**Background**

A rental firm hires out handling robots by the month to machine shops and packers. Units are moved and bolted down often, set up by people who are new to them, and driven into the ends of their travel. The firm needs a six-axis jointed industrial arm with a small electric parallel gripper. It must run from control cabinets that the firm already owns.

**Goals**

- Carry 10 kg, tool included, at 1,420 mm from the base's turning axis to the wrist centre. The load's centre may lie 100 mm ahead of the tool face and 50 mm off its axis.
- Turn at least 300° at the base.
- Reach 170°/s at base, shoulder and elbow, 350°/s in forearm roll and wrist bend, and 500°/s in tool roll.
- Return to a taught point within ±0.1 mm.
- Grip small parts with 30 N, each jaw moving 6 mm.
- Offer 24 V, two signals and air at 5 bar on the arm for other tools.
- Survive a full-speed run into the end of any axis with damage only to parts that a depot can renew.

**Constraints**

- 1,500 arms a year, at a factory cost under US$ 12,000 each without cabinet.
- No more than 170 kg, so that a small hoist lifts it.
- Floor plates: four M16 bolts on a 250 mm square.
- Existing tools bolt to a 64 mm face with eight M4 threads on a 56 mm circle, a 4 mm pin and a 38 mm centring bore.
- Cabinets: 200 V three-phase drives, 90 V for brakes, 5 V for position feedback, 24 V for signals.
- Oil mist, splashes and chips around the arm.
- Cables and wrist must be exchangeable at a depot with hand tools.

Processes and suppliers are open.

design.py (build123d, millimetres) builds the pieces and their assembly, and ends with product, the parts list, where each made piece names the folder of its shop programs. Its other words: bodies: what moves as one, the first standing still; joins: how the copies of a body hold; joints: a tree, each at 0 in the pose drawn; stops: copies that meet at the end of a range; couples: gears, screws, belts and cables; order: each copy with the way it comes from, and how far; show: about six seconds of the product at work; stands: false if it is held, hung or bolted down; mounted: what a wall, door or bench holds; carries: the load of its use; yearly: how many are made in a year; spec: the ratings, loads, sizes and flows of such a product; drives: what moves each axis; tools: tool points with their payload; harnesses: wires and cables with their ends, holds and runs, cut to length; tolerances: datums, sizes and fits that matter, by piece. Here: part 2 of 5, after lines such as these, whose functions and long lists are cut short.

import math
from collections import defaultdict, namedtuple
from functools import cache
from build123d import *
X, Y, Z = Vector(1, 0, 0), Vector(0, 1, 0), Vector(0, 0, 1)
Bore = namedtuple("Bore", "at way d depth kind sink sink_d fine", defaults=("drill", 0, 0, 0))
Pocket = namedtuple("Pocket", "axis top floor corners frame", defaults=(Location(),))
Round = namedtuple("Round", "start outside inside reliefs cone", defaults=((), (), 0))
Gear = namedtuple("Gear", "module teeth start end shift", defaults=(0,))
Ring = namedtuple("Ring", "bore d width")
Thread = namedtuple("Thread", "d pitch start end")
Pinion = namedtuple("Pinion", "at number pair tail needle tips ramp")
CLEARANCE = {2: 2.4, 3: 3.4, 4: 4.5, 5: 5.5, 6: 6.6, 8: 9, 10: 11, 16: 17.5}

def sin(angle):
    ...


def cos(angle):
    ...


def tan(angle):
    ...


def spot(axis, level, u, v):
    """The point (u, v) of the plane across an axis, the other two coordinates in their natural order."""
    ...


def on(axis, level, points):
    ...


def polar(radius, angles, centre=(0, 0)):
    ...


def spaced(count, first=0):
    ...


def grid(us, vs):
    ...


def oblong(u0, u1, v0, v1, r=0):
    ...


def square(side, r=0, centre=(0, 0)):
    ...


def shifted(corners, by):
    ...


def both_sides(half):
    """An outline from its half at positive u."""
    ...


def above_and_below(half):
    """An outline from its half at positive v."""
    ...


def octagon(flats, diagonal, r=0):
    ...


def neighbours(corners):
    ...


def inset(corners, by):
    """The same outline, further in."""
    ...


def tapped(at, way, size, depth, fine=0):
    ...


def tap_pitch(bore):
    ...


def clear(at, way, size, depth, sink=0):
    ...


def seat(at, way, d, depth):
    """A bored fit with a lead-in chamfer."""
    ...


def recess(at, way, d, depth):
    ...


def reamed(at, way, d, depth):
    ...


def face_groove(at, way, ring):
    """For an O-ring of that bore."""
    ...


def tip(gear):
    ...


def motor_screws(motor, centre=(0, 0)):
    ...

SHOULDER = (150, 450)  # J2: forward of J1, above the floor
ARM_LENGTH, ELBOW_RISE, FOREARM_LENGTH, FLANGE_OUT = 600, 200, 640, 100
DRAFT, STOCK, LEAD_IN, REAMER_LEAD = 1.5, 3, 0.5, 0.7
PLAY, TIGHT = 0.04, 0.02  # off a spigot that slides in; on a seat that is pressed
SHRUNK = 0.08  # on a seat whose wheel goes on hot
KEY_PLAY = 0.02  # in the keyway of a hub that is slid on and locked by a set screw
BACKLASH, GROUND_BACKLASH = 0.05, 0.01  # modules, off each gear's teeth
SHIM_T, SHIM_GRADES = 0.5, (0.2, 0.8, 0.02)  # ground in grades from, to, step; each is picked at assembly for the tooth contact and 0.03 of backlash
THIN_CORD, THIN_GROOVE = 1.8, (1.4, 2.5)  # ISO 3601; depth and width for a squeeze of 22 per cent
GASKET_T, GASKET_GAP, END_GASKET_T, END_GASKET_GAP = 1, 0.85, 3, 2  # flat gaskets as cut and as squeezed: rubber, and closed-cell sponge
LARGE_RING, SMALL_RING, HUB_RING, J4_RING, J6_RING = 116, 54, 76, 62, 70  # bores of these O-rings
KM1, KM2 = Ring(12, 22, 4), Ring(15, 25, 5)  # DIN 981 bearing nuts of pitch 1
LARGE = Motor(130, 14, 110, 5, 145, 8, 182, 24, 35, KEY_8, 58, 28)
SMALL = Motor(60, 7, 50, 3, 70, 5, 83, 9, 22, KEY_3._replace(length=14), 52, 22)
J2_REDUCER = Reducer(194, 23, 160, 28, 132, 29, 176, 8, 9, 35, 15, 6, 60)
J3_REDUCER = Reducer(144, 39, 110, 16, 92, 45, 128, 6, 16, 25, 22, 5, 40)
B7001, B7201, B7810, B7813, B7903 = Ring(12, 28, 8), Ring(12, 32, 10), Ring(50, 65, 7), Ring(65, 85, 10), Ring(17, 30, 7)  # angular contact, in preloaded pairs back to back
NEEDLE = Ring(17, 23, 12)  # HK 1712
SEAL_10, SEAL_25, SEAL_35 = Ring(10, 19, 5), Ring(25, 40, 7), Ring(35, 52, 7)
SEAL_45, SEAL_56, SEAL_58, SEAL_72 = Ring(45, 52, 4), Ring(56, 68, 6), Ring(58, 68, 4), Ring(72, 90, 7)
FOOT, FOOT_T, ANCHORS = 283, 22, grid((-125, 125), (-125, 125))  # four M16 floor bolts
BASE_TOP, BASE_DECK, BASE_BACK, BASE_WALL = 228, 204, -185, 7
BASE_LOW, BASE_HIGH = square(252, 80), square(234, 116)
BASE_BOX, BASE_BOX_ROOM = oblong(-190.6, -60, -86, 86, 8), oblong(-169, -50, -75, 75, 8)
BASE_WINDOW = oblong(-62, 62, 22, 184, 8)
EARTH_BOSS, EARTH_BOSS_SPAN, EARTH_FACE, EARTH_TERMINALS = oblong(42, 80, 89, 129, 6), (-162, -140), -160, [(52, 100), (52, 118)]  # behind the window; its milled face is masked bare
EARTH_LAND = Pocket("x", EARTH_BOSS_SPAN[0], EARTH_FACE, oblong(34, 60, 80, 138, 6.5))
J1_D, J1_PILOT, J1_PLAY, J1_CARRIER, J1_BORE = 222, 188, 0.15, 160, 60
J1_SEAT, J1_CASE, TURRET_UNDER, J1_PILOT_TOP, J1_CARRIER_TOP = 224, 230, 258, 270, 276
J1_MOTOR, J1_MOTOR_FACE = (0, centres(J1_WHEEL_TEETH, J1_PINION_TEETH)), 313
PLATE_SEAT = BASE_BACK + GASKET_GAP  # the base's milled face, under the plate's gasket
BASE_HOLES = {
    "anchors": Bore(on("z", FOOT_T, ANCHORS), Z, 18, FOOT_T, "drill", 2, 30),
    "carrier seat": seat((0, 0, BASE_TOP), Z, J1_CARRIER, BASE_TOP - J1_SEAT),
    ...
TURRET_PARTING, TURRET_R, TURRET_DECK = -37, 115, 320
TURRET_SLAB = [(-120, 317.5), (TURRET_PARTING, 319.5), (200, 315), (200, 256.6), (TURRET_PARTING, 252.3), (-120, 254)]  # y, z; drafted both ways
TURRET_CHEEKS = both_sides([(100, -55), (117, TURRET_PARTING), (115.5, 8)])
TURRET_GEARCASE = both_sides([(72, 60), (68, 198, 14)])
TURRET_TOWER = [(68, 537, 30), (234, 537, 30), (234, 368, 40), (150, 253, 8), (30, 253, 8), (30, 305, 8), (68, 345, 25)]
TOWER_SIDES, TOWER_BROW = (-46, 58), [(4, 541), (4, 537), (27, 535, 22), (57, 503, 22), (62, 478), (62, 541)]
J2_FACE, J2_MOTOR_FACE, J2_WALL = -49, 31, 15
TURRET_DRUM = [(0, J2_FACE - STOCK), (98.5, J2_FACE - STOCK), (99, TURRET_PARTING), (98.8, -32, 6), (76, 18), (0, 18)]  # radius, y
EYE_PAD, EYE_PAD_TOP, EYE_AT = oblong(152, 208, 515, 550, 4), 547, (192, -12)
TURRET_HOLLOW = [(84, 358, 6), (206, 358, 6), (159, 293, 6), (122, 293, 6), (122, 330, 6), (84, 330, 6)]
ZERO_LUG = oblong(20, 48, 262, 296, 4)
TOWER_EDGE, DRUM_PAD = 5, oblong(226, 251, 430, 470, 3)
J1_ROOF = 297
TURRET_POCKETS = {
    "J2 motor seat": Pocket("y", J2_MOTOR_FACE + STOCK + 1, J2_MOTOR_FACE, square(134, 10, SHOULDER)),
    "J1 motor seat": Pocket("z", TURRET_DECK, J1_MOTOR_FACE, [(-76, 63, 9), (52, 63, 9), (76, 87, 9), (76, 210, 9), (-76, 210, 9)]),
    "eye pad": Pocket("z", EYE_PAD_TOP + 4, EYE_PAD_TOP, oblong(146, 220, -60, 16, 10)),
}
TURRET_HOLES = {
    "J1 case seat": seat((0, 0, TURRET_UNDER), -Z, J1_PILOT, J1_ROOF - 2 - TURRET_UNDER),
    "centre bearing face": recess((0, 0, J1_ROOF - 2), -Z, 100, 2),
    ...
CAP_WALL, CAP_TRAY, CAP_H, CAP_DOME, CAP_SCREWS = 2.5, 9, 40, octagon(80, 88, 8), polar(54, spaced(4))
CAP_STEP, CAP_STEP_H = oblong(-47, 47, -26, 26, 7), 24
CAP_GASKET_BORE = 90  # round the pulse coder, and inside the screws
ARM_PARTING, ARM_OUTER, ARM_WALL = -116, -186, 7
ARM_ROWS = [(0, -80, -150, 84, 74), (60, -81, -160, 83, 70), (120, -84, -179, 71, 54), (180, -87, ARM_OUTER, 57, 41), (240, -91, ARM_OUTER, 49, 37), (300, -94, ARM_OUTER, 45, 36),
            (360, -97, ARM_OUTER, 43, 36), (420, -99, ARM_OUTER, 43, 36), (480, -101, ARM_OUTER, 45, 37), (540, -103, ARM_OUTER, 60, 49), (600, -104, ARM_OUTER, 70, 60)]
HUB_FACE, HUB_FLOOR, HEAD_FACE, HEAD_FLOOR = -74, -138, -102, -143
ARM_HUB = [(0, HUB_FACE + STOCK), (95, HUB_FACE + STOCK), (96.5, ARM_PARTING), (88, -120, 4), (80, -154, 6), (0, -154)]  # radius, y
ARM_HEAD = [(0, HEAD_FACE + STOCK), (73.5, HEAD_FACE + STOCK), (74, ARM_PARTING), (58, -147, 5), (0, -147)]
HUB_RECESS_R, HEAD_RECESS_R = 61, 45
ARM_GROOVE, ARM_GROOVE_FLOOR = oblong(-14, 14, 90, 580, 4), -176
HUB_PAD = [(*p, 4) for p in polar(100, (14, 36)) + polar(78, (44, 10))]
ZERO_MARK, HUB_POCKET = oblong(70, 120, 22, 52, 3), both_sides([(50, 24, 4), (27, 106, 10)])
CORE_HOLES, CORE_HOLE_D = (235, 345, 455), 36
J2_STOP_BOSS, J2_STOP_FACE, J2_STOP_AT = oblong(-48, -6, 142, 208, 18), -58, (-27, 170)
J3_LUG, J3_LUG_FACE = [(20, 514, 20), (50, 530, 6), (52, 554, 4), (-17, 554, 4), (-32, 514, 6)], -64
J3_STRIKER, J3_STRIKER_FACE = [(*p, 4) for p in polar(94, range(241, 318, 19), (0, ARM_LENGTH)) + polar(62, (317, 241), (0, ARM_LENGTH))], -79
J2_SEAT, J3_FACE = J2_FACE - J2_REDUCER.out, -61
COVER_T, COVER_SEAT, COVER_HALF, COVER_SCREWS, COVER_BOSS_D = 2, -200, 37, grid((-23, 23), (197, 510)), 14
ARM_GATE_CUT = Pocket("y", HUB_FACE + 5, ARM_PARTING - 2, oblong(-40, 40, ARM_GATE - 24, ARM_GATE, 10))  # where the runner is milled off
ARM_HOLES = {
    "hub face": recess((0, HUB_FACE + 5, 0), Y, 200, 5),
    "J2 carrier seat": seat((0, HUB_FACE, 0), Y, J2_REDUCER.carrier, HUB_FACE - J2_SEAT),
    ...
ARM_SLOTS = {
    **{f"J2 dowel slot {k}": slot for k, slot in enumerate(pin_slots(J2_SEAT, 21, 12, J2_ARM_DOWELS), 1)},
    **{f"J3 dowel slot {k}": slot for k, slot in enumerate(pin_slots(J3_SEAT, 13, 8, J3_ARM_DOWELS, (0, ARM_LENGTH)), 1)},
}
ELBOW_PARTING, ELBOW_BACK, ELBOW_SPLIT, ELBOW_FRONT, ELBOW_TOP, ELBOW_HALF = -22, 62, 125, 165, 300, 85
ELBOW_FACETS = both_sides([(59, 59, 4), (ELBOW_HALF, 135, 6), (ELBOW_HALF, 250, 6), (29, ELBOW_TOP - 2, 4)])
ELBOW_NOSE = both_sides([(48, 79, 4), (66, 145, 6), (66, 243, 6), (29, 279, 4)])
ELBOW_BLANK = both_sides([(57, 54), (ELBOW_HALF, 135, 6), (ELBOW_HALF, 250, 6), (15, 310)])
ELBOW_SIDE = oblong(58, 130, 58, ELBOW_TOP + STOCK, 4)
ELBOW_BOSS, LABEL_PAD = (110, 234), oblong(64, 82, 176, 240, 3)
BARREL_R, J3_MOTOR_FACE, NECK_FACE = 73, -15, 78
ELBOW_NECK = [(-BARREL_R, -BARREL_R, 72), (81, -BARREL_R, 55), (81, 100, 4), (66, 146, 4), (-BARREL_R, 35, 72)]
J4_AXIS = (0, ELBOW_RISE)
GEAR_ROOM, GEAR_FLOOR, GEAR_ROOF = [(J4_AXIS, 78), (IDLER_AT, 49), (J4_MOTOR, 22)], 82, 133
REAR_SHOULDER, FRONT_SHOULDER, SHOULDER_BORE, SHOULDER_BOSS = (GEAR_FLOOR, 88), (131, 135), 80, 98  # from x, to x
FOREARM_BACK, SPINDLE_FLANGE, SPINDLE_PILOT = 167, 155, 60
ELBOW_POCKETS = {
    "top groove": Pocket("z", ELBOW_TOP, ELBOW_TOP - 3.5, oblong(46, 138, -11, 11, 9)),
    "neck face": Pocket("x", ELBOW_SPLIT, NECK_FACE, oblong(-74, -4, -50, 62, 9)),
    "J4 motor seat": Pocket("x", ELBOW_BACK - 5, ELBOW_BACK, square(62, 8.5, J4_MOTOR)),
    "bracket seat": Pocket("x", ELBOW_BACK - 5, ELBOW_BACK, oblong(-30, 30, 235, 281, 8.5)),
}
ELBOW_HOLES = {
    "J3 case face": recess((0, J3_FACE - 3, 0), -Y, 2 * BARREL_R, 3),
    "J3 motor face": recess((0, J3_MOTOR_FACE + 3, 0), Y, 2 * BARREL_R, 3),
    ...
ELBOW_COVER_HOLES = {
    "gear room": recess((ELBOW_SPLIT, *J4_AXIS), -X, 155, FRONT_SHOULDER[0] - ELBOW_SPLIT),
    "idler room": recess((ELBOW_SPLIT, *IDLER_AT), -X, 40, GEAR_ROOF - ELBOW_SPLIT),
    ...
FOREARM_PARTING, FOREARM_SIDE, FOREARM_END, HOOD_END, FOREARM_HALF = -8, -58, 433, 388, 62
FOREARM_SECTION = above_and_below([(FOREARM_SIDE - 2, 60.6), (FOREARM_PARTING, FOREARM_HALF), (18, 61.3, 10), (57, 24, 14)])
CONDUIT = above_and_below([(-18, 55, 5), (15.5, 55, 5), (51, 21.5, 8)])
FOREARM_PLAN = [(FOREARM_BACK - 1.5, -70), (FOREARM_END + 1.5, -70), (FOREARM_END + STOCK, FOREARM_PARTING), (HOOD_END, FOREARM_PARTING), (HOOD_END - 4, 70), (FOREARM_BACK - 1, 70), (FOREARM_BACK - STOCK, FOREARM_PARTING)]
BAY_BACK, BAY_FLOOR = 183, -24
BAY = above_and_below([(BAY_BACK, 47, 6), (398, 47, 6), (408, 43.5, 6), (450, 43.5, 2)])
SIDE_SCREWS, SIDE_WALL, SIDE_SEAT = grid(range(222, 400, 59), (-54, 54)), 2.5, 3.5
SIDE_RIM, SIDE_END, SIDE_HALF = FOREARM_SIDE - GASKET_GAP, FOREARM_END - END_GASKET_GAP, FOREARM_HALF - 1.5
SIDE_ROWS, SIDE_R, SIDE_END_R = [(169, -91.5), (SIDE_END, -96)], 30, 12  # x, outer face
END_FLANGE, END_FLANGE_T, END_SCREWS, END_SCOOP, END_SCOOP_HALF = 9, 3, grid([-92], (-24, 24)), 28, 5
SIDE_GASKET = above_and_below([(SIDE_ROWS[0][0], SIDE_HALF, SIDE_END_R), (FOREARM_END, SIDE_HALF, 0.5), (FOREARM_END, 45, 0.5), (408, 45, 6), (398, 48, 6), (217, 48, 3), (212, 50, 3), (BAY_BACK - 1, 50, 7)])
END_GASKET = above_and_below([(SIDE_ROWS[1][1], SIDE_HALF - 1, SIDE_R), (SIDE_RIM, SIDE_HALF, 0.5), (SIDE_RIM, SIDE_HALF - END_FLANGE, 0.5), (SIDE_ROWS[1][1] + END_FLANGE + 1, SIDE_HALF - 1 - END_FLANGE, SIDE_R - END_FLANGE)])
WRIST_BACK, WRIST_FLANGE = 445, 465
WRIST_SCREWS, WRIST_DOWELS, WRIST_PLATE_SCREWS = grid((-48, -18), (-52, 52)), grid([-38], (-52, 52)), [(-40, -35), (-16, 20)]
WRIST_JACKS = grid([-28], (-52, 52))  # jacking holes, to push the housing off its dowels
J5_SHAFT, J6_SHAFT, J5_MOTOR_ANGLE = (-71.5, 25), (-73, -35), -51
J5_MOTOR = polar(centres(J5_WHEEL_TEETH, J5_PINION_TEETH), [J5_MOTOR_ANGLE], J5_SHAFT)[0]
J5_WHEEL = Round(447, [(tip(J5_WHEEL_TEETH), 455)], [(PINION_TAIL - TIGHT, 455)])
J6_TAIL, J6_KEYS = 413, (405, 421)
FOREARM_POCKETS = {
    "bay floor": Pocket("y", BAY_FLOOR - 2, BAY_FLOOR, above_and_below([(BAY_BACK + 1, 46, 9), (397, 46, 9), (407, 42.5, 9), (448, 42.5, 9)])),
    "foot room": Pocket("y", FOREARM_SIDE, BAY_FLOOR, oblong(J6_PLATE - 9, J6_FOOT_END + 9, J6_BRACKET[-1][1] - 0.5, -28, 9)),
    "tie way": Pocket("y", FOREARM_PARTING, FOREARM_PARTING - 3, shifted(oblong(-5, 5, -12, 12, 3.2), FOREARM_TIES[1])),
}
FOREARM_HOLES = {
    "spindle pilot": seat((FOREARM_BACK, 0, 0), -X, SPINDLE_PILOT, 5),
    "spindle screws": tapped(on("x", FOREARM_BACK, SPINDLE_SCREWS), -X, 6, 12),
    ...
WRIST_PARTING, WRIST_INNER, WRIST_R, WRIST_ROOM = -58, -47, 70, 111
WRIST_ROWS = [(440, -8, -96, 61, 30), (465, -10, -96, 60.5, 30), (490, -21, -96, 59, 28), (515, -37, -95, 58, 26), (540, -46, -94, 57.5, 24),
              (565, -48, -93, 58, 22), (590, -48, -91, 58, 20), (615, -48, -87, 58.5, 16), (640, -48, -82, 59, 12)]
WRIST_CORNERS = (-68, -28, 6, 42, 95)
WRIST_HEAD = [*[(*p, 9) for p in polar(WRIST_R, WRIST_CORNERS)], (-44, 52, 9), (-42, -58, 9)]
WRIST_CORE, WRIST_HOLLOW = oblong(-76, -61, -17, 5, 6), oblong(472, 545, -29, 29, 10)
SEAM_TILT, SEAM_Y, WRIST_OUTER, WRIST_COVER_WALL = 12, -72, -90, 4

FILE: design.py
SEAM = Plane((FOREARM_LENGTH, SEAM_Y, 0), x_dir=(cos(SEAM_TILT), sin(SEAM_TILT), 0), z_dir=(sin(SEAM_TILT), -cos(SEAM_TILT), 0))
WRIST_COVER = [*WRIST_HEAD[:-1], (-78, 20, 9), (-78, -22, 9), WRIST_HEAD[-1]]
WRIST_COVER_SCREWS, SIGHT_GLASS = [*polar(WRIST_R - 5.5, WRIST_CORNERS), (-70, 10), (-70, -12), (-39, -53.5)], (-14, 28)
# Each hypoid pinion goes head first through its needle bearing, which is wider than its teeth; a matched pair under a nut at its tail takes the thrust.
# Each pair has a retainer of its own, and stands proud of the pocket's floor by more than the 0.5 that two rings may lack in width.
RETAINER_FACE, RETAINER_T, RETAINER_NIP = 462, 6, 0.8
GEAR_POCKET_FLOOR = RETAINER_FACE + RETAINER_NIP
PINIONS = {"J5": Pinion(J5_SHAFT, 7201, B7201, J5_WHEEL.start - 1, 576, 14.6, 0), "J6": Pinion(J6_SHAFT, 7001, B7001, J6_TAIL, 572, 15.8, 2.5)}
PINION_NECK, PINION_WAY, PINION_WAY_MOUTH, TIP_CLEARANCE = 15, 16.5, (597, -36), 0.4
GEAR_POCKET = [(-90.5, 38, 14), (-68, 54.5, 6.5), (-41.5, 23, 10), (-41, -2, 10), (-63.5, -61, 6.5), (-90, -45, 14)]
RETAINER_SCREWS = {"J5": polar(21, (80, 235, 352), J5_SHAFT), "J6": polar(18, (40, 125, 287), J6_SHAFT)}
RETAINERS = {"J5": inset([*GEAR_POCKET[:2], (-41.5, 23, 6.5), (-61, 3, 10), (-90, 0, 6.5)], 0.5), "J6": inset([(-90, -13, 6.5), (-46, -15, 6.5), *GEAR_POCKET[4:]], 0.5)}  # the oil passes between them
RETAINER_HOLES = {axis: {"nut room": recess((RETAINER_FACE, *p.at), X, p.pair.d - 4.5, RETAINER_T + 0.5), "screws": clear(on("x", RETAINER_FACE, RETAINER_SCREWS[axis]), X, 4, RETAINER_T)}
                  for axis, p in PINIONS.items()}
J5_BEARING, J5_BEARING_FLANGE, J5_RACE, J5_LEDGE = Ring(35, 72, 12), Ring(72, 92, 6), SEAL_58.bore, -59
CAST_LEDGE, WRIST_ROOMS = J5_LEDGE - 2.5, ((66, -22), (WRIST_ROOM + 1, -114))  # each side of the ledge
J5_OUTER_SCREWS, J5_INNER_SCREWS, J5_DOWELS = polar(41, spaced(8, 22.5)), polar(22, [a for a in spaced(12) if a % 180]), polar(22, spaced(2))
HYPOID_D, J5_CROWN, J6_CROWN = 12, (46, 54), (38, 45)  # the pinions have all the addendum: the rings' teeth end at the pitch plane
J5_RING_BACK, J5_RING_WEB, J6_RING_BACK = J5_LEDGE - SHIM_T, -66, -85
WRIST_POCKETS = {
    "gear pocket": Pocket("x", WRIST_BACK, GEAR_POCKET_FLOOR, GEAR_POCKET),
    **{f"{name} screw scoop": Pocket("y", -6, -56, [(WRIST_FLANGE, s * 78, 6.5), (WRIST_FLANGE, s * 36, 6.5), (520, s * 36, 40), (600, s * 62, 6.5), (600, s * 78, 6.5)]) for name, s in (("upper", 1), ("lower", -1))},
    "cover seat": Pocket("z", 12, 0, [(86, -82, 9), (86, 82, 9), (-13, 82, 9), (-78.6, 20.3, 9.5), (-78.6, -22.3, 9.5), (-19, -82, 9)], SEAM.location),
}
WRIST_HOLES = {
    "body room": recess((FOREARM_LENGTH, WRIST_INNER + 3, 0), Y, 200, 3),
    "bearing flange room": recess((FOREARM_LENGTH, WRIST_INNER, 0), Y, J5_BEARING_FLANGE.d + 1, J5_BEARING_FLANGE.width),
    "bearing seat": seat((FOREARM_LENGTH, WRIST_INNER - J5_BEARING_FLANGE.width, 0), Y, J5_BEARING.d, 8),
    "ring room": recess((FOREARM_LENGTH, CAST_LEDGE - 1, 0), -Y, WRIST_ROOM - 1, J5_LEDGE - CAST_LEDGE + 1),
    "bearing screws": tapped(on("y", WRIST_INNER - J5_BEARING_FLANGE.width, shifted(J5_OUTER_SCREWS, (FOREARM_LENGTH, 0))), Y, 4, 8),
    "flange screws": clear(on("x", WRIST_BACK, WRIST_SCREWS), -X, 8, WRIST_FLANGE - WRIST_BACK),
    "dowels": Bore(on("x", WRIST_BACK, WRIST_DOWELS), -X, 6, WRIST_FLANGE - WRIST_BACK + 1, "ream"),
    "jacking holes": tapped(on("x", WRIST_BACK, WRIST_JACKS), -X, 5, WRIST_FLANGE - WRIST_BACK + 2),
    "plate screws": tapped(on("x", WRIST_BACK, WRIST_PLATE_SCREWS), -X, 5, 11),
    **{f"{axis} thrust seat": seat((GEAR_POCKET_FLOOR, *p.at), -X, p.pair.d, 2 * p.pair.width - RETAINER_NIP) for axis, p in PINIONS.items()},
    **{f"{axis} pinion bore": Bore(on("x", RETAINER_FACE, [p.at]), -X, NEEDLE.d + 1, p.needle - NEEDLE.width - 1 - RETAINER_FACE, "pointed") for axis, p in PINIONS.items()},
    **{f"{axis} needle seat": reamed(on("x", RETAINER_FACE, [p.at]), -X, NEEDLE.d - 0.03, p.needle - RETAINER_FACE) for axis, p in PINIONS.items()},  # R6, for a drawn cup in light alloy
    "pinion ways": Bore(on("x", PINIONS["J6"].needle, [J5_SHAFT, J6_SHAFT]), -X, PINION_WAY, 34),
    "pinion way mouth": recess(spot("y", WRIST_OUTER + 6, *PINION_WAY_MOUTH), -Y, 11, 9),  # it takes off the thin edge between the J6 way and the cover's seat
    "oil drain": Bore(on("y", WRIST_PARTING + 6, [(492, -5)]), Y, 6, 11, "tap", 2, 12),
    "retainer screws": tapped(on("x", GEAR_POCKET_FLOOR, RETAINER_SCREWS["J5"] + RETAINER_SCREWS["J6"]), -X, 4, 10.5),
    "cover screws": tapped([SEAM.from_local_coords(p) for p in WRIST_COVER_SCREWS], SEAM.z_dir, 4, 7.5),
}
WRIST_COVER_HOLES = {
    "screws": Bore(on("z", 32, WRIST_COVER_SCREWS), Z, CLEARANCE[4], 32, "drill", 28, 11),
    "sight glass": seat((*SIGHT_GLASS, 19), Z, 20, 12),
}
WRIST_PLATE_HOLES = {
    "motor pilot": seat((FOREARM_END, *J5_MOTOR), -X, SMALL.pilot, WRIST_BACK - FOREARM_END + 0.5),
    "motor screws": tapped(on("x", FOREARM_END, motor_screws(SMALL, J5_MOTOR)), -X, 5, 8.3),
    "motor O-ring": face_groove((FOREARM_END, *J5_MOTOR), -X, SMALL_RING),
    "seal seat": seat((FOREARM_END, *J6_SHAFT), -X, SEAL_10.d, 6),
    "shaft way": Bore(on("x", FOREARM_END + 6, [J6_SHAFT]), -X, 12, 6),
    "flange screws": clear(on("x", FOREARM_END, WRIST_SCREWS), -X, 8, WRIST_BACK - FOREARM_END),
    "dowels": Bore(on("x", FOREARM_END, WRIST_DOWELS), -X, 6.02, WRIST_BACK - FOREARM_END + 0.5, "ream"),
    "plate screws": clear(on("x", FOREARM_END, WRIST_PLATE_SCREWS), -X, 5, WRIST_BACK - FOREARM_END, 5.5),
    "cover screws": tapped(on("x", FOREARM_END, END_SCREWS), -X, 3, 6.5),
}
BODY_R, BODY_RIM, BODY_FACE, BODY_TOP, BODY_END, HUB_SEAT, MITRE_ROOM = 53, -46, -24, 24, 70, -41, 73
BODY_SIDE = above_and_below([(-BODY_R, BODY_R, BODY_R - 0.5), (BODY_END + STOCK, BODY_R, 3)])
BODY_RING = above_and_below([(-60, 60), (11, 60), (48.5, 21, 6)])
BODY_STEP = [(-60, BODY_FACE), (BODY_TOP - 1, BODY_FACE, 1), (BODY_TOP + 1, 56), (-60, 56)]
BODY_LEDGE = [(0, -6), (BODY_TOP + 6.5, -6), (BODY_TOP + 8, 56), (0, 56)]
BODY_COLLAR = above_and_below([(-10, 43), (42, 41.5, 40)])
BODY_GUSSET = [(4, BODY_FACE - 1), (BODY_TOP + 2, BODY_FACE - 1), (BODY_TOP + 2, -7)]
BODY_BAND = Pocket("y", BODY_RIM, -31, above_and_below([(-51, 51, 50.5), (40, 51, 3.2), (40, 59, 3.2), (-59, 59, 58.5)]))  # the machined band round the J5 end
BODY_SCREWS, J6_SCREWS = polar(44, range(90, 271, 45)), polar(42, range(-75, 76, 25))
CROSS_SPACER = Round(49, [(21, -J5_RING_WEB - SHIM_T - B7903.width)], [(B7903.bore + 0.1, -J5_RING_WEB - SHIM_T - B7903.width)])  # faced to measure: it stops the nut at the bearings' preload
J5_HUB = Round(-HUB_SEAT, [(98 - PLAY, -BODY_RIM), (J5_BEARING.bore - 0.02, -J5_RING_WEB)], [(B7903.d - TIGHT / 2, CROSS_SPACER.start), (27, CROSS_SPACER.outside[0][1]), (B7903.d - TIGHT / 2, -J5_RING_WEB)])
J5_HUB_HOLES = {"body screws": tapped(on("z", 0, BODY_SCREWS), -Z, 5, 7), "ring screws": tapped(on("z", 0, J5_INNER_SCREWS), -Z, 4, 7), "dowels": reamed(on("z", 0, J5_DOWELS), -Z, 4, 6)}
MITRE_KEYS, RING_KEYS, CROSS_THREAD = 36.5, 72, Thread(KM2.bore, 1, 80.5, -J6_RING_BACK)
CROSS_SHAFT = Round(29.5, [(21, 31), (B7903.bore, CROSS_THREAD.start - 2), (CROSS_THREAD.d, CROSS_THREAD.end)], (), [(13.4, CROSS_THREAD.start - 2, CROSS_THREAD.start)])
PINION_SHIM, CROSS_SHIM, J5_RING_SHIM, J6_SHIM = Ring(12.2, 17, SHIM_T), Ring(17.2, 22, SHIM_T), Ring(35.2, 56, SHIM_T), Ring(MITRE_ROOM + 0.2, 91, SHIM_T)
MITRE_MODULE, MITRE_TEETH, MITRE_FACE = 1.5, 46, 6
CROSS_BORE, MITRE_SEAT, FLANGE_KEY = B7903.bore + 0.02, 46, 38.5
J6_THREAD = Thread(48, 1.5, 44, 55)
J6_GROOVE = 66
J6_HOUSING = Round(58, [(MITRE_ROOM - PLAY, BODY_END + SHIM_T), (92, 85)], [(B7810.d - TIGHT, 65), (60, 71), (B7810.d - TIGHT, 79), (SEAL_56.d, 85)],
                   [(MITRE_ROOM - 2 * THIN_GROOVE[0], J6_GROOVE, J6_GROOVE + THIN_GROOVE[1])])
J6_HOUSING_HOLES = tapped(on("z", BODY_END + SHIM_T - J6_HOUSING.start, J6_SCREWS), -Z, 4, 10)
FLANGE_BORE, FLANGE_CIRCLE = 38, 56
FLANGE_PIN = 22.5  # degrees from a screw
FLANGE_NOSE = 41
J6_SLEEVE = Round(24, [(SEAL_45.bore, 30), (49, 32)], [(FLANGE_NOSE - 2 * TIGHT, 32)])  # the inner seal runs on it, and its collar backs the mitre gear
TOOL_FLANGE = Round(J6_SLEEVE.start, [(FLANGE_NOSE, J6_SLEEVE.outside[-1][1]), (MITRE_SEAT + SHRUNK, 44), (J6_THREAD.d, 59), (B7810.bore, 78), (SEAL_56.bore, 87), (64, FLANGE_OUT)], [(FLANGE_BORE, FLANGE_OUT)], [(45.5, 55, 59)])
TOOL_FLANGE_HOLES = {
    "tool screws": tapped(on("z", FLANGE_OUT - TOOL_FLANGE.start, polar(FLANGE_CIRCLE / 2, spaced(8))), Z, 4, 8),
    "tool pin": reamed(on("z", FLANGE_OUT - TOOL_FLANGE.start, polar(FLANGE_CIRCLE / 2, [FLANGE_PIN])), Z, 4, 7),
}
J6_SPACER = Round(J6_HOUSING.inside[0][1], [(54.5, J6_HOUSING.inside[1][1])], [(B7810.bore + PLAY, J6_HOUSING.inside[1][1])])  # ground to measure: it stops the nut at 200 N of preload
J6_NUT = Round(47, [(62, 56), (55, 58)], [(J6_THREAD.d, 58)])
J6_NUT_RIM = Vector(J6_NUT.outside[0][0] / 2, 0, 4.5)  # a hook spanner reaches the holes in the rim with the mitre gear on
J6_NUT_HOLES = {"set screw": tapped([J6_NUT_RIM], X, 4, 9), **{f"{name} spanner hole": Bore([J6_NUT_RIM.rotate(Axis.Z, 90 * s)], Y * s, 4, 3.5) for name, s in (("left", 1), ("right", -1))}}
BODY_HOLES = {
    "hub seat": seat((0, BODY_RIM, 0), -Y, 98, HUB_SEAT - BODY_RIM),
    "cross mitre room": recess((0, HUB_SEAT, 0), -Y, MITRE_ROOM + 0.5, 12.5),
    "hub O-ring": face_groove((0, HUB_SEAT, 0), -Y, HUB_RING),
    "J6 housing seat": seat((BODY_END, 0, 0), X, MITRE_ROOM, 41.5),
    "seal seat": seat((BODY_END - 41.5, 0, 0), X, SEAL_45.d, SEAL_45.width + 3),
    "hub screws": clear(on("y", BODY_FACE + 2, BODY_SCREWS), Y, 5, BODY_FACE + 2 - HUB_SEAT, 4),
    "J6 screws": clear(on("x", BODY_TOP - 3, J6_SCREWS), -X, 4, BODY_END - BODY_TOP + 3, 12),
    "oil filler": Bore(on("z", BODY_R, [(55, 2)]), Z, 6, 19, "tap", 5.5, 12),
}

# ---------------------------------------------------------------- gripper: z out of the flange, the jaws travel along y
ADAPTER_T, GRIP_BODY, GRIP_END, GUIDE_END, STROKE = 8, oblong(-13, 13, -20, 20, 2), 66, 82, 6
ADAPTER = Round(-3, [(FLANGE_BORE - PLAY, 0), (67, ADAPTER_T)])
GRIP_SCREWS, GUIDE_SCREWS, BOARD_SCREWS, GEARMOTOR_SCREWS = grid((-9.3, 9.3), (-16.5, 16.5)), grid([0], (-14.5, 14.5)), grid([0], (-15.2, 15.2)), grid([0], (-6.5, 6.5))
ADAPTER_HOLES = {
    "flange screws": clear(on("z", ADAPTER_T - ADAPTER.start, polar(FLANGE_CIRCLE / 2, spaced(4, 45))), Z, 4, ADAPTER_T, 4.5),
    "gripper screws": clear(on("z", 0, GRIP_SCREWS), -Z, 3, ADAPTER_T - ADAPTER.start, 6.5),
    "pin": reamed(on("z", -ADAPTER.start, polar(FLANGE_CIRCLE / 2, [FLANGE_PIN + 90])), -Z, 4.02, ADAPTER_T + 0.5),
}
BOARD_SEAT, BOARD_T, GRIP_SOCKET_Z = 13, 1.6, 24
GRIP_SOCKET_THREAD = Thread(8, 1, 0, -7)  # M8 x 1, the panel thread of an IEC 61076-2-104 connector
BOARD = above_and_below([(9.5, 11.5, 3), (3.5, 11.5, 1), (3.5, 18, 2.5), (-3.5, 18, 2.5), (-3.5, 11.5, 1), (-9.5, 11.5, 3)])
GRIP_POCKETS = {
    "board ears": Pocket("z", ADAPTER_T, BOARD_SEAT, oblong(-4.5, 4.5, -18.5, 18.5, 2.7)),
    "board room": Pocket("z", ADAPTER_T, 31, oblong(-10.5, 10.5, -12.5, 12.5, 3.2)),
}
GEARMOTOR_D, GEARMOTOR_L, GEARMOTOR_SHAFT, GEARMOTOR_FLAT = 17, 32, 3, 0.2
GRIP_HOLES = {
    "motor room": recess((0, 0, GRIP_END), Z, 19, 36),
    "adapter screws": tapped(on("z", ADAPTER_T, GRIP_SCREWS), -Z, 3, 7),
    "board screws": tapped(on("z", BOARD_SEAT, BOARD_SCREWS), -Z, 2, 4),
    "guide screws": tapped(on("z", GRIP_END, GUIDE_SCREWS), Z, 3, 7),
    "socket": tapped(on("y", 20, [(0, GRIP_SOCKET_Z)]), Y, GRIP_SOCKET_THREAD.d, 10, GRIP_SOCKET_THREAD.pitch),
}
GUIDE, GUIDE_FLOOR, GUIDE_LAND, CHANNEL = oblong(-13, 13, -18.5, 18.5, 1), 70, 74, 11.2
SLOT_X, SLOT_W, SLOT_NECK, SLOT_HEAD, SLIDE_PLAY = 7.5, 7, 4.5, 2, 0.03  # greased T-slots
STOP_PIN, STOP_PIN_D, STOP_PIN_L = (SLOT_X, 3), 2, 12
STOP_SLOTS = [Pocket("z", GUIDE_FLOOR, GUIDE_FLOOR - 2.5, oblong(x - 1.1, x + 1.1, -(STROKE + STOP_PIN_D) / 2, (STROKE + STOP_PIN_D) / 2, 1)) for x in (SLOT_X, -SLOT_X)]
GUIDE_CHANNEL = Pocket("z", GUIDE_END, GUIDE_LAND, oblong(-CHANNEL, CHANNEL, -28, 28, 4.5))
GUIDE_HOLES = {
    "screws": clear(on("z", GUIDE_LAND, GUIDE_SCREWS), Z, 3, GUIDE_LAND - GRIP_END, 3.3),
    "motor screws": clear(on("z", GUIDE_LAND, GEARMOTOR_SCREWS), Z, 2, GUIDE_LAND - GRIP_END, 3),
    "motor pilot": Bore(on("z", GUIDE_LAND, [(0, 0)]), Z, 6.02, GUIDE_LAND - GRIP_END + 0.5, "ream"),
}
GRIP_TEETH = Gear(0.4, 18, 74.5, 79.5)
GRIP_PINION = Round(74.5, [(tip(GRIP_TEETH), 79.5)])
RACK_X, RACK_GAPS = GRIP_TEETH.module * GRIP_TEETH.teeth / 2, range(-4, 8)
JAW_SPAN, JAW_SIDE, RACK_END, POST = (-6, 19), 11, 80, (13, 80.5, 89)  # the post: from y, from z, to z
FINGER_SCREWS, FINGER_HALF = grid((-4.5, 4.5), [85]), 8
JAW_PIN_HOLE = Bore(on("z", RACK_END, [STOP_PIN]), Z, STOP_PIN_D, RACK_END - GUIDE_FLOOR + 0.5, "ream")
JAW_HOLES = tapped(on("y", JAW_SPAN[1], FINGER_SCREWS), Y, 3, 7.2)
FINGER = [(19, 81.5), (23, 81.5), (23, 89.5, 1.6), (33, 89.5, 1), (33, 101), (29, 101), (29, 92.5, 1.6), (19, 92.5, 1)]  # y, z
FINGER_HOLES = clear(on("y", JAW_SPAN[1], FINGER_SCREWS), -Y, 3, 4)


# ================================================================ sketches and features
def facing(at, way, turn=0):
    """A place whose z points along way, turned about it."""
    return Plane(at, x_dir=Y if abs(way.X) > 0.9 else X - way * way.X, z_dir=way).location * Rot(0, 0, turn)


def outline(axis, level, corners):
    """A sketch of lines with rounded corners, across an axis."""
    runs = []
    for here, back, ahead, r in neighbours(corners):
        half = math.acos(max(-1, min(1, back.dot(ahead)))) / 2
        run = [here + back * (r / math.tan(half)), here + (back + ahead).normalized() * (r / math.sin(half) - r), here + ahead * (r / math.tan(half))] if r else [here]
        runs.append([spot(axis, level, p.X, p.Y) for p in run])
    edges = []
    for run, following in zip(runs, runs[1:] + runs[:1]):
        if len(run) == 3:
            edges.append(Edge.make_three_point_arc(*run))
        edges.append(Edge.make_line(run[-1], following[0]))
    return Face(Wire(edges))


def prism(axis, start, end, corners, mode=Mode.ADD):
    return extrude(outline(axis, start, corners), end - start, dir=spot(axis, 1, 0, 0), mode=mode)


def drafted(axis, corners, widest, *ends, draft=DRAFT, edge=0, mode=Mode.ADD):
    """A prism that narrows from its widest level to one or two ends, whose edges may be rounded."""
    levels = sorted({widest, *ends})
    solid = Solid.make_loft([outline(axis, v, inset(corners, abs(v - widest) * tan(draft))).outer_wire() for v in levels], ruled=True)
    if edge:
        along = spot(axis, 1, 0, 0)
        solid = solid.fillet(edge, [e for e in solid.edges() if any(abs(e.center().dot(along) - v) < 1e-4 for v in ends)])
    return add(solid, mode=mode)


def spun(axis, centre, corners, mode=Mode.ADD):
    """Revolves (radius, level) corners about an axis through centre."""
    at = spot(axis, 0, *centre)
    section = outline("y", 0, corners) if axis == "z" else outline("z", 0, corners if axis == "y" else [(c[1], c[0], *c[2:]) for c in corners])
    return revolve(section.moved(Location(at)), Axis(at, spot(axis, 1, 0, 0)), mode=mode)


def disc(d, start, end, bore=0, axis="z", centre=(0, 0), mode=Mode.ADD):
    return spun(axis, centre, oblong(bore / 2, d / 2, start, end), mode)


def taper(axis, centre, d, widest, end, draft=DRAFT, edge=0, mode=Mode.ADD):
    """A drafted boss or hollow."""
    return spun(axis, centre, [(0, widest), (d / 2, widest), (d / 2 - abs(end - widest) * tan(draft), end, edge), (0, end)], mode)


def pilot_drill(bore):
    """Diameter and full depth of the drill that goes before a tap or reamer."""
    if bore.kind == "tap":
        return round(bore.d - tap_pitch(bore) + 0.001, 1), bore.depth + 2 * tap_pitch(bore)
    return round(bore.d - (0.5 if bore.d > 13 else 0.2), 1), bore.depth + REAMER_LEAD


def bores(*groups):
    holes = []
    for bore in groups:
        r = bore.d / 2
        mouth = [(bore.sink_d / 2, 0), (bore.sink_d / 2, -bore.sink), (r, -bore.sink)] if bore.sink else [(r + LEAD_IN, 0), (r, -LEAD_IN)] if bore.kind == "seat" else [(r, 0)]
        end = [(0, -bore.depth - (r / tan(59) if bore.kind == "pointed" else 0))]
        if bore.kind in ("tap", "ream"):
            d, depth = pilot_drill(bore)
            end = [(d / 2, -bore.depth), (d / 2, -depth), (0, -depth - d / 2 / tan(59))]
        section = oblong(r - THIN_GROOVE[1] / 2, r + THIN_GROOVE[1] / 2, -bore.depth, 0) if bore.kind == "groove" else [(0, 0), *mouth, (r, -bore.depth), *end]
        tool = Solid.revolve(outline("y", 0, section), 360, Axis.Z)
        holes += [tool.moved(facing(p, bore.way)) for p in bore.at]
    add(holes, mode=Mode.SUBTRACT)


def pockets(*cuts):
    add([Solid.extrude(outline(c.axis, c.floor, c.corners), spot(c.axis, c.top - c.floor, 0, 0)).moved(c.frame) for c in cuts], mode=Mode.SUBTRACT)


def face_off(axis, level, side):
    """Takes away what stands beyond a machined face."""
    prism(axis, level, level + side * 30, square(1600), Mode.SUBTRACT)


def contour(start, steps, inward, sharp=()):
    """(radius, z) along one side of a round piece from z = 0, with a lead-in on each edge that stands out."""
    points, z = [], 0
    for k, (d, end) in enumerate(steps):
        for level, other, way in ((z, k - 1, 1), (end - start, k + 1, -1)):
            rise = (steps[other][0] - d) / 2 * inward if 0 <= other < len(steps) else 2
            edge = 0 if d in sharp or rise < 0.45 else rise if rise < 0.65 else LEAD_IN if rise > 1 and d > 20 else 0.3
            points += [(d / 2 + inward * edge, level), (d / 2, level + way * edge)][::way] if edge else [(d / 2, level)]
        z = end - start
    return [p for k, p in enumerate(points) if math.dist(p, points[k - 1]) > 1e-6]


def outer_contour(piece, gear=None):
    points = contour(piece.start, piece.outside, -1, [tip(gear)] if gear else ())
    if piece.cone:
        (shank, end), (neck, _) = piece.outside[:2]
        points[2:5] = [(shank / 2, end - piece.start), (neck / 2, end - piece.start + piece.cone)]
    return points


def turned(piece, gear=None):
    length = piece.outside[-1][1] - piece.start
    inside = contour(piece.start, piece.inside, 1) or [(0, 0), (0, length)]
    spun("z", (0, 0), outer_contour(piece, gear) + inside[::-1])
    for d, start, end in piece.reliefs:
        disc(d + 10, start - piece.start, end - piece.start, d, mode=Mode.SUBTRACT)
    if gear:
        extrude(tooth_gaps(gear).moved(Pos(0, 0, gear.start - piece.start)), gear.end - gear.start, dir=Z, mode=Mode.SUBTRACT)


def half_tooth(module, teeth, shift, radius, backlash=BACKLASH):
    """Half the angle that a 20 degree involute tooth fills at a radius."""
    base = module * teeth / 2 * cos(20)
    pressure = math.acos(min(1, base / radius))
    return math.degrees((math.pi / 2 + 2 * shift * tan(20) - backlash) / teeth + tan(20) - math.radians(20) - math.tan(pressure) + pressure)


def tooth_gaps(gear):
    """The sketch of what the hob takes away; a tooth lies on x."""
    outer = tip(gear) / 2 + 0.05 * gear.module
    root = tip(gear) / 2 - 2.25 * gear.module
    foot = max(root, gear.module * gear.teeth / 2 * cos(20))
    flank = [(r, half_tooth(gear.module, gear.teeth, gear.shift, r)) for r in (foot, foot + 0.45 * (outer - foot), outer)]
    at = lambda r, angle: Vector(r * cos(angle), r * sin(angle))
    edges = []
    for middle in spaced(gear.teeth):
        up, down = [at(r, middle - a) for r, a in flank], [at(r, middle + a) for r, a in reversed(flank)]
        before, after = at(root, middle - flank[0][1]), at(root, middle + flank[0][1])
        edges += [Edge.make_three_point_arc(*up), Edge.make_line(up[-1], down[0]), Edge.make_three_point_arc(*down)]
        edges += [Edge.make_line(before, up[0]), Edge.make_line(down[-1], after)] if foot > root else []
        edges.append(Edge.make_line(after, at(root, middle + 360 / gear.teeth - flank[0][1])))
    return Face(Wire.make_circle(outer + 2), [Wire(edges)])


def keyway_top(key, shaft):
    return round(shaft) / 2 - key.sunk + key.height + 0.2


def keyway(piece, key, bore=None):
    """bore: of a hub that is slid on."""
    half = (key.width + (KEY_PLAY if bore else 0)) / 2
    prism("z", 0, piece.outside[-1][1] - piece.start, oblong(0, keyway_top(key, bore or piece.inside[0][0]), -half, half), Mode.SUBTRACT)

def key_shape(key, middle=0):
    return oblong(-key.width / 2, key.width / 2, middle - key.length / 2, middle + key.length / 2, key.width / 2 - 0.05)


def keyseat(key, shaft, middle, side=1):
    return Pocket("x", side * (shaft / 2 + SHRUNK), side * (shaft / 2 - key.sunk), key_shape(key, middle))


def fitted_key(key, shaft, middle):
    """The key that a bought shaft comes with."""
    prism("x", shaft / 2 - key.sunk, shaft / 2 - key.sunk + key.height, key_shape(key, middle))


def strip(line, thickness):
    """The section of a sheet along its middle line, bent at an inner radius of one thickness."""
    sides = {1: [], -1: []}
    for k, (here, back, ahead, _) in enumerate(neighbours(line)):
        for side, corners in sides.items():
            if k in (0, len(line) - 1):
                p, r = here + Z.cross(-back if k else ahead) * (side * thickness / 2), 0
            else:
                bend = ahead.cross(back).Z
                p, r = here + (back + ahead) * (side * thickness / 2 / bend), thickness * (1 if side * bend > 0 else 2)
            corners.append((p.X, p.Y, r))
    return sides[1] + sides[-1][::-1]


# ================================================================ castings: as poured, their cores, and machined
@cache
def base_casting():
    with BuildPart() as casting:
        drafted("z", square(FOOT, 17), -STOCK, FOOT_T, edge=2)
        loft([outline("z", 10, BASE_LOW), outline("z", BASE_TOP + STOCK, BASE_HIGH)], ruled=True)
        drafted("z", BASE_BOX, -STOCK, BASE_TOP + STOCK, draft=1)
    return casting.part


@cache
def base_core():
    with BuildPart() as core:
        loft([outline("z", -STOCK, inset(BASE_LOW, BASE_WALL)), outline("z", BASE_DECK, inset(BASE_HIGH, BASE_WALL - 1))], ruled=True)
        prism("z", -STOCK, BASE_DECK, BASE_BOX_ROOM)
        prism("x", BASE_BACK - 12, BASE_BACK + 30, BASE_WINDOW)
        prism("x", *EARTH_BOSS_SPAN, EARTH_BOSS, Mode.SUBTRACT)
    return core.part


def make_base():
    with BuildPart() as base:
        add(base_casting())
        add(base_core(), mode=Mode.SUBTRACT)
        face_off("z", 0, -1)
        face_off("z", BASE_TOP, 1)
        face_off("x", PLATE_SEAT, -1)
        pockets(EARTH_LAND)
        bores(*BASE_HOLES.values())
    return base.part


@cache
def turret_casting():
    with BuildPart() as casting:
        disc(2 * TURRET_R, TURRET_UNDER - 10, TURRET_DECK + 5)
        prism("z", TURRET_UNDER - 10, TURRET_DECK + 5, TURRET_CHEEKS)
        prism("z", TURRET_UNDER - 10, TURRET_DECK + 5, TURRET_GEARCASE)
        prism("x", -2 * TURRET_R, 2 * TURRET_R, TURRET_SLAB, Mode.INTERSECT)
        drafted("y", TURRET_TOWER, TURRET_PARTING, *TOWER_SIDES, edge=TOWER_EDGE)
        prism("x", 0, 2 * SHOULDER[0], TOWER_BROW, Mode.SUBTRACT)
        spun("y", SHOULDER, TURRET_DRUM)
        drafted("y", ZERO_LUG, -98, -TURRET_R - 6, draft=4, edge=1.5)
        drafted("y", EYE_PAD, TURRET_PARTING, -44, 6, edge=2)
        drafted("y", DRUM_PAD, TURRET_PARTING, -47, -24, edge=1.5)
        drafted("y", square(142, 14, SHOULDER), TOWER_SIDES[1] + 1, J2_MOTOR_FACE + STOCK, draft=3, mode=Mode.SUBTRACT)
        drafted("y", TURRET_HOLLOW, TOWER_SIDES[1] + 1, TURRET_PARTING + 4, draft=2, mode=Mode.SUBTRACT)
    return casting.part


@cache
def turret_cores():
    with BuildPart() as waist:
        disc(J1_PILOT - 2 * STOCK, TURRET_UNDER - 12, J1_ROOF - 5)
        disc(54, J1_ROOF - 5, J1_ROOF + 6)
        disc(84, J1_CARRIER_TOP + 1, J1_MOTOR_FACE - 5, centre=J1_MOTOR)
    with BuildPart() as shoulder:
        r, step = J2_REDUCER.pilot / 2 - STOCK, J2_FACE + J2_REDUCER.pilot_l
        spun("y", SHOULDER, [(0, J2_FACE - 8), (r, J2_FACE - 8), (r, step), (72, step), (66, J2_WALL - 2, 6), (0, J2_WALL - 2)])
    return waist.part, shoulder.part


def make_turret():
    with BuildPart() as turret:
        add(turret_casting())
        add(list(turret_cores()), mode=Mode.SUBTRACT)
        face_off("z", TURRET_UNDER, -1)
        pockets(*TURRET_POCKETS.values())
        bores(*TURRET_HOLES.values())
    return turret.part


def arm_section(z, inner, outer, half, outer_half):
    return outline("z", z, both_sides([(half - (inner - ARM_PARTING) * tan(4), inner, 10), (half, ARM_PARTING), (outer_half, outer, 6)]))


@cache
def arm_casting():
    with BuildPart() as casting:
        loft([arm_section(*row) for row in ARM_ROWS])
        prism("x", -100, 100, [(ARM_PARTING + 6, ARM_LENGTH), (ARM_OUTER - 4, ARM_LENGTH - 14), (ARM_OUTER - 4, ARM_LENGTH + 5), (ARM_PARTING + 6, ARM_LENGTH + 5)], Mode.SUBTRACT)
        spun("y", (0, 0), ARM_HUB)
        spun("y", (0, ARM_LENGTH), ARM_HEAD)
        drafted("y", HUB_PAD, ARM_PARTING, HUB_FACE - 3, draft=2, edge=1.5)
        drafted("y", J2_STOP_BOSS, ARM_PARTING + 10, J2_STOP_FACE + 2, draft=3)
        drafted("y", J3_LUG, ARM_PARTING + 4, J3_LUG_FACE, draft=2, edge=1.5)
        drafted("y", J3_STRIKER, ARM_PARTING, J3_STRIKER_FACE, draft=2, edge=1.5)
        for at in COVER_SCREWS:
            taper("y", at, COVER_BOSS_D + 2, ARM_OUTER + 3, COVER_SEAT - 2, 3)
        for at, r, floor in (((0, 0), HUB_RECESS_R, HUB_FLOOR), ((0, ARM_LENGTH), HEAD_RECESS_R, HEAD_FLOOR)):
            spun("y", at, [(0, floor), (r, floor, 2), (r + 4, COVER_SEAT), (0, COVER_SEAT)], Mode.SUBTRACT)
        drafted("y", ARM_GROOVE, ARM_OUTER - 4, ARM_GROOVE_FLOOR, draft=8, mode=Mode.SUBTRACT)
        drafted("y", HUB_POCKET, HUB_FLOOR - 4, ARM_OUTER, draft=-4, mode=Mode.SUBTRACT)
        drafted("y", ZERO_MARK, ARM_OUTER, ARM_PARTING - 8, draft=2, mode=Mode.SUBTRACT)
        for at, d in (((0, 0), 40), *((p, 34) for p in polar(44, spaced(3, 90)))):  # grease rooms
            taper("y", at, d, HUB_FACE + STOCK, ARM_PARTING + 1, 5, 5, Mode.SUBTRACT)
    return casting.part


@cache
def arm_core():
    with BuildPart() as core:
        loft([outline("z", z, both_sides([(half - ARM_WALL, inner - ARM_WALL, 8), (outer_half - ARM_WALL + 2, ARM_GROOVE_FLOOR + ARM_WALL, 8)])) for z, inner, _, half, outer_half in ARM_ROWS[2:-1]])
        for z in CORE_HOLES:
            taper("y", (0, z), CORE_HOLE_D + 2, ARM_PARTING, -62, 3)
    return core.part


def make_lower_arm():
    with BuildPart() as arm:
        add(arm_casting())
        add(arm_core(), mode=Mode.SUBTRACT)
        pockets(ARM_GATE_CUT)
        face_off("y", J2_STOP_FACE, 1)
        face_off("y", COVER_SEAT, -1)
        bores(*ARM_HOLES.values())
        pockets(*ARM_SLOTS.values())
    return arm.part


@cache
def elbow_casting():
    with BuildPart() as casting:
        drafted("y", ELBOW_SIDE, ELBOW_PARTING, -ELBOW_HALF - 5, ELBOW_HALF + 5)
        prism("x", 0, ELBOW_FRONT, ELBOW_BLANK, Mode.INTERSECT)
        taper("y", ELBOW_BOSS, 20, ELBOW_HALF - 1, ELBOW_HALF + 5, 8, 2)
        drafted("y", LABEL_PAD, 1 - ELBOW_HALF, -ELBOW_HALF - 2, draft=10, edge=1)
        drafted("y", ELBOW_NECK, ELBOW_PARTING, J3_FACE + 1, J3_MOTOR_FACE - 1)
        taper("y", (0, 0), 2 * BARREL_R - 3, J3_FACE + 2, J3_FACE - 2, 5)
        taper("y", (0, 0), 2 * BARREL_R - 3, J3_MOTOR_FACE - 2, J3_MOTOR_FACE + 2, 5)
        taper("y", (0, 0), J3_REDUCER.pilot - 5, J3_FACE - 2, J3_FACE + J3_REDUCER.pilot_l + 3, 3, 3, Mode.SUBTRACT)
    return casting.part


@cache
def elbow_core():
    with BuildPart() as core:
        for centre, r in GEAR_ROOM:
            disc(2 * r, GEAR_FLOOR + 2, ELBOW_SPLIT + 10, axis="x", centre=centre)
        taper("x", J4_AXIS, SHOULDER_BOSS, GEAR_FLOOR + 2, REAR_SHOULDER[1], 10, mode=Mode.SUBTRACT)
    return core.part


def make_elbow_housing():
    with BuildPart() as housing:
        add(elbow_casting())
        add(elbow_core(), mode=Mode.SUBTRACT)
        face_off("x", ELBOW_SPLIT, 1)
        face_off("z", ELBOW_TOP, 1)
        pockets(*ELBOW_POCKETS.values())
        bores(*ELBOW_HOLES.values())
    return housing.part


@cache
def elbow_cover_casting():
    with BuildPart() as casting:
        loft([outline("x", ELBOW_SPLIT - 2, inset(ELBOW_FACETS, -0.2)), outline("x", ELBOW_SPLIT, ELBOW_FACETS), outline("x", ELBOW_FRONT, ELBOW_NOSE)], ruled=True)
        spun("x", J4_AXIS, [(0, ELBOW_SPLIT - 2), (35, ELBOW_SPLIT - 2), (37, ELBOW_FRONT - 10), (51, ELBOW_FRONT - 10), (52, ELBOW_FRONT), (0, ELBOW_FRONT)], Mode.SUBTRACT)
    return casting.part


def make_elbow_cover():
    with BuildPart() as cover:
        add(elbow_cover_casting())
        face_off("x", ELBOW_SPLIT, -1)
        bores(*ELBOW_COVER_HOLES.values())
    return cover.part


@cache
def forearm_casting():
    with BuildPart() as casting:
        prism("x", FOREARM_BACK - 10, FOREARM_END + 10, FOREARM_SECTION)
        prism("z", -2 * FOREARM_HALF, 2 * FOREARM_HALF, FOREARM_PLAN, Mode.INTERSECT)
        drafted("y", inset(BAY, -1), FOREARM_SIDE - 3, BAY_FLOOR - 1.5, mode=Mode.SUBTRACT)
    return casting.part


@cache
def forearm_core():
    with BuildPart() as core:
        prism("x", BAY_BACK, HOOD_END + 1, CONDUIT)
        disc(44, FOREARM_BACK - 8, BAY_BACK, axis="x", centre=(4.5, 0))
    return core.part


def make_forearm():
    with BuildPart() as forearm:
        add(forearm_casting())
        add(forearm_core(), mode=Mode.SUBTRACT)
        face_off("x", FOREARM_BACK, -1)
        face_off("x", FOREARM_END, 1)
        face_off("y", FOREARM_SIDE, -1)
        pockets(*FOREARM_POCKETS.values())
        bores(*FOREARM_HOLES.values())
    return forearm.part


def wrist_section(x, inner, outer, half, r):
    lean = lambda y: half - abs(y - WRIST_PARTING) * tan(DRAFT)
    return outline("x", x, above_and_below([(outer, lean(outer), r), (WRIST_PARTING, half), (inner, lean(inner), 6)]))


@cache
def wrist_casting():
    with BuildPart() as casting:
        loft([wrist_section(*row) for row in WRIST_ROWS])
        drafted("y", shifted(WRIST_HEAD, (FOREARM_LENGTH, 0)), WRIST_PARTING, WRIST_INNER + 2, -84)
        pockets(Pocket("y", 90, -90, [(-14, 2), (90, 2), (90, 40), (-30, 40)], SEAM.location))
        prism("z", -80, 80, [(430, 0), (WRIST_BACK - 1.5, 0), (WRIST_BACK - STOCK, WRIST_PARTING), (WRIST_BACK - 1.5, -110), (430, -110)], Mode.SUBTRACT)
        drafted("y", WRIST_HOLLOW, 0, WRIST_PARTING + 5, draft=3, edge=4, mode=Mode.SUBTRACT)
    return casting.part


@cache
def wrist_core():
    with BuildPart() as core:
        for d, end in WRIST_ROOMS:
            taper("y", (FOREARM_LENGTH, 0), d, CAST_LEDGE, end)
        prism("x", WRIST_BACK - 8, FOREARM_LENGTH - 40, WRIST_CORE)
    return core.part


def make_wrist_housing():
    with BuildPart() as housing:
        add(wrist_casting())
        add(wrist_core(), mode=Mode.SUBTRACT)
        face_off("x", WRIST_BACK, -1)
        pockets(*WRIST_POCKETS.values())
        bores(*WRIST_HOLES.values())
    return housing.part


def cover_height(x, y):
    """How far a face at y stands over the slanted seam."""
    return (SEAM_Y - y) / cos(SEAM_TILT) + x * tan(SEAM_TILT)


@cache
def wrist_cover_casting():
    with BuildPart() as casting:
        loft([outline("z", z, inset(WRIST_COVER, by)) for z, by in ((-1.5, 0), (4.5, 0.3), (34, 8.5))], ruled=True)
        prism("y", -80, 80, [(-90, 4), (-30, cover_height(-30, WRIST_OUTER - 1)), (80, cover_height(80, WRIST_OUTER)), (80, 40), (-90, 40)], Mode.SUBTRACT)
        taper("z", SIGHT_GLASS, 30, 12, 18, 10, 1)
    return casting.part


@cache
def wrist_cover_room():
    with BuildPart() as room:
        taper("z", (0, 0), WRIST_ROOM + 3, -1.5, 28, SEAM_TILT)
        prism("y", -80, 80, [*[(x, cover_height(x, WRIST_OUTER + WRIST_COVER_WALL)) for x in (-60, 60)], (60, 40), (-60, 40)], Mode.SUBTRACT)
    return room.part


def make_wrist_cover():
    with BuildPart() as cover:
        add(wrist_cover_casting())
        add(wrist_cover_room(), mode=Mode.SUBTRACT)
        face_off("z", 0, -1)
        bores(*WRIST_COVER_HOLES.values())
    return cover.part


@cache
def wrist_body_casting():
    with BuildPart() as casting:
        drafted("y", BODY_SIDE, BODY_RIM - 2, 55, draft=1.1)
        prism("x", -60, 80, BODY_RING, Mode.INTERSECT)
        prism("z", -60, 60, BODY_STEP, Mode.SUBTRACT)
        add(Solid.extrude(outline("z", -60, BODY_LEDGE), Z * 120) - Solid.extrude(outline("x", -5, BODY_COLLAR), X * 50), mode=Mode.SUBTRACT)
        for side in (1, -1):
            rib = Solid.extrude(outline("z", -60, BODY_GUSSET), Z * 120)
            add(rib & Solid.extrude(outline("x", 0, [(-30, side * 40), (0, side * 42), (0, side * 49), (-30, side * 50)]), X * 40))
    return casting.part


def make_wrist_body():
    with BuildPart() as body:
        add(wrist_body_casting())
        face_off("y", BODY_RIM, -1)
        face_off("x", BODY_END, 1)
        pockets(BODY_BAND)
        bores(*BODY_HOLES.values())
    return body.part


# ================================================================ mouldings: the outside, and with a wall the room in it
@cache
def side_cover_form(wall=0):
    (back, back_y), (front, front_y) = SIDE_ROWS
    half, rim = SIDE_HALF - wall, SIDE_RIM + bool(wall)
    with BuildPart() as form:
        loft([outline("x", x, above_and_below([(rim, half), (y + wall, half - 1.5, SIDE_R - wall)])) for x, y in ((back - 5, back_y), (front, front_y))], ruled=True)
        prism("z", -80, 80, [(back - 10, -50), (back + wall, -50), (back + wall + 2, -100), (back - 10, -100)], Mode.SUBTRACT)
        end = form.faces().sort_by(Axis.X)[0]
        fillet([e for e in end.edges() if e.center().Y < rim - 0.1], SIDE_END_R - wall)
        face = front - END_FLANGE_T * bool(wall)
        prism("z", -80, 80, [(face, rim), (front + 5, rim), (front + 5, rim - 40), (face - 40 * tan(0.6), rim - 40)], Mode.SUBTRACT)
        for x, z in SIDE_SCREWS:
            r, side = 5.5 + wall, math.copysign(1, z)
            notch = oblong(x - r, x + r, *sorted((z - side * r, z + side * 30)), r - 0.2)
            drafted("y", notch, SIDE_RIM + 2 if wall else SIDE_RIM - SIDE_SEAT, -100, draft=-2, mode=Mode.SUBTRACT)
        for y, z in END_SCREWS:
            r, seat_x = END_SCOOP_HALF + wall, front - END_FLANGE_T
            drafted("y", oblong(seat_x - END_SCOOP - wall, seat_x + 3 * wall, z - r, z + r, 1 + wall), y + 3.2 + wall, -100, draft=-0.6, mode=Mode.SUBTRACT)
        if wall:
            prism("x", face - 1, front + 3, above_and_below([(rim, SIDE_HALF - END_FLANGE), (front_y + END_FLANGE + 1, SIDE_HALF - 1.5 - END_FLANGE, SIDE_R - END_FLANGE)]))
    return form.part


SIDE_COVER_HOLES = clear(on("y", SIDE_RIM - SIDE_SEAT, SIDE_SCREWS), -Y, 5, SIDE_SEAT)


@cache
def end_slots():
    with BuildPart() as slots:  # open to the outside, so that the mould needs no slide
        for y, z in END_SCREWS:
            r = CLEARANCE[3] / 2
            prism("x", SIDE_END - END_FLANGE_T - 1, FOREARM_END + 1, shifted(above_and_below([(y + r, r, r - 0.2), (y - 6, r + 0.2)]), (0, z)))
    return slots.part


def make_forearm_cover():
    with BuildPart() as cover:
        add(side_cover_form())
        add(side_cover_form(SIDE_WALL), mode=Mode.SUBTRACT)
        add(end_slots(), mode=Mode.SUBTRACT)
        bores(SIDE_COVER_HOLES)
    return cover.part


def make_side_gasket():
    with BuildPart() as gasket:
        prism("y", FOREARM_SIDE - GASKET_T, FOREARM_SIDE, SIDE_GASKET)
        bores(clear(on("y", FOREARM_SIDE, SIDE_SCREWS), Y, 5, GASKET_T))
    return gasket.part


def make_end_gasket():
    with BuildPart() as gasket:
        prism("x", FOREARM_END - END_GASKET_T, FOREARM_END, END_GASKET)
        bores(clear(on("x", FOREARM_END, END_SCREWS), X, 3, END_GASKET_T))
    return gasket.part


def motor_section(motor):
    return octagon(motor.frame, motor.frame - 2, motor.frame / 30)


@cache
def cap_form(wall=0):
    with BuildPart() as form:
        drafted("z", inset(motor_section(LARGE), wall), 0, CAP_TRAY - wall, draft=3, edge=1 if wall else 3)
        drafted("z", inset(CAP_DOME, wall), 1, CAP_H - wall, draft=7, edge=0.6 if wall else 3)
        drafted("z", inset(CAP_STEP, wall), 1, CAP_STEP_H - wall, draft=7, edge=0.6 if wall else 1.2)
        for at in CAP_SCREWS if wall else ():
            taper("z", at, 9, CAP_TRAY, 0, 2, mode=Mode.SUBTRACT)
    return form.part


CAP_HOLES = clear(on("z", CAP_TRAY, CAP_SCREWS), Z, 4, CAP_TRAY)


def make_encoder_cap():
    with BuildPart() as cap:
        add(cap_form())
        add(cap_form(CAP_WALL), mode=Mode.SUBTRACT)
        bores(CAP_HOLES)
    return cap.part


def make_cap_gasket():
    with BuildPart() as gasket:
        prism("z", 0, GASKET_T, motor_section(LARGE))
        disc(CAP_GASKET_BORE, 0, GASKET_T, mode=Mode.SUBTRACT)
        bores(clear(on("z", GASKET_T, CAP_SCREWS), Z, 4, GASKET_T))
    return gasket.part
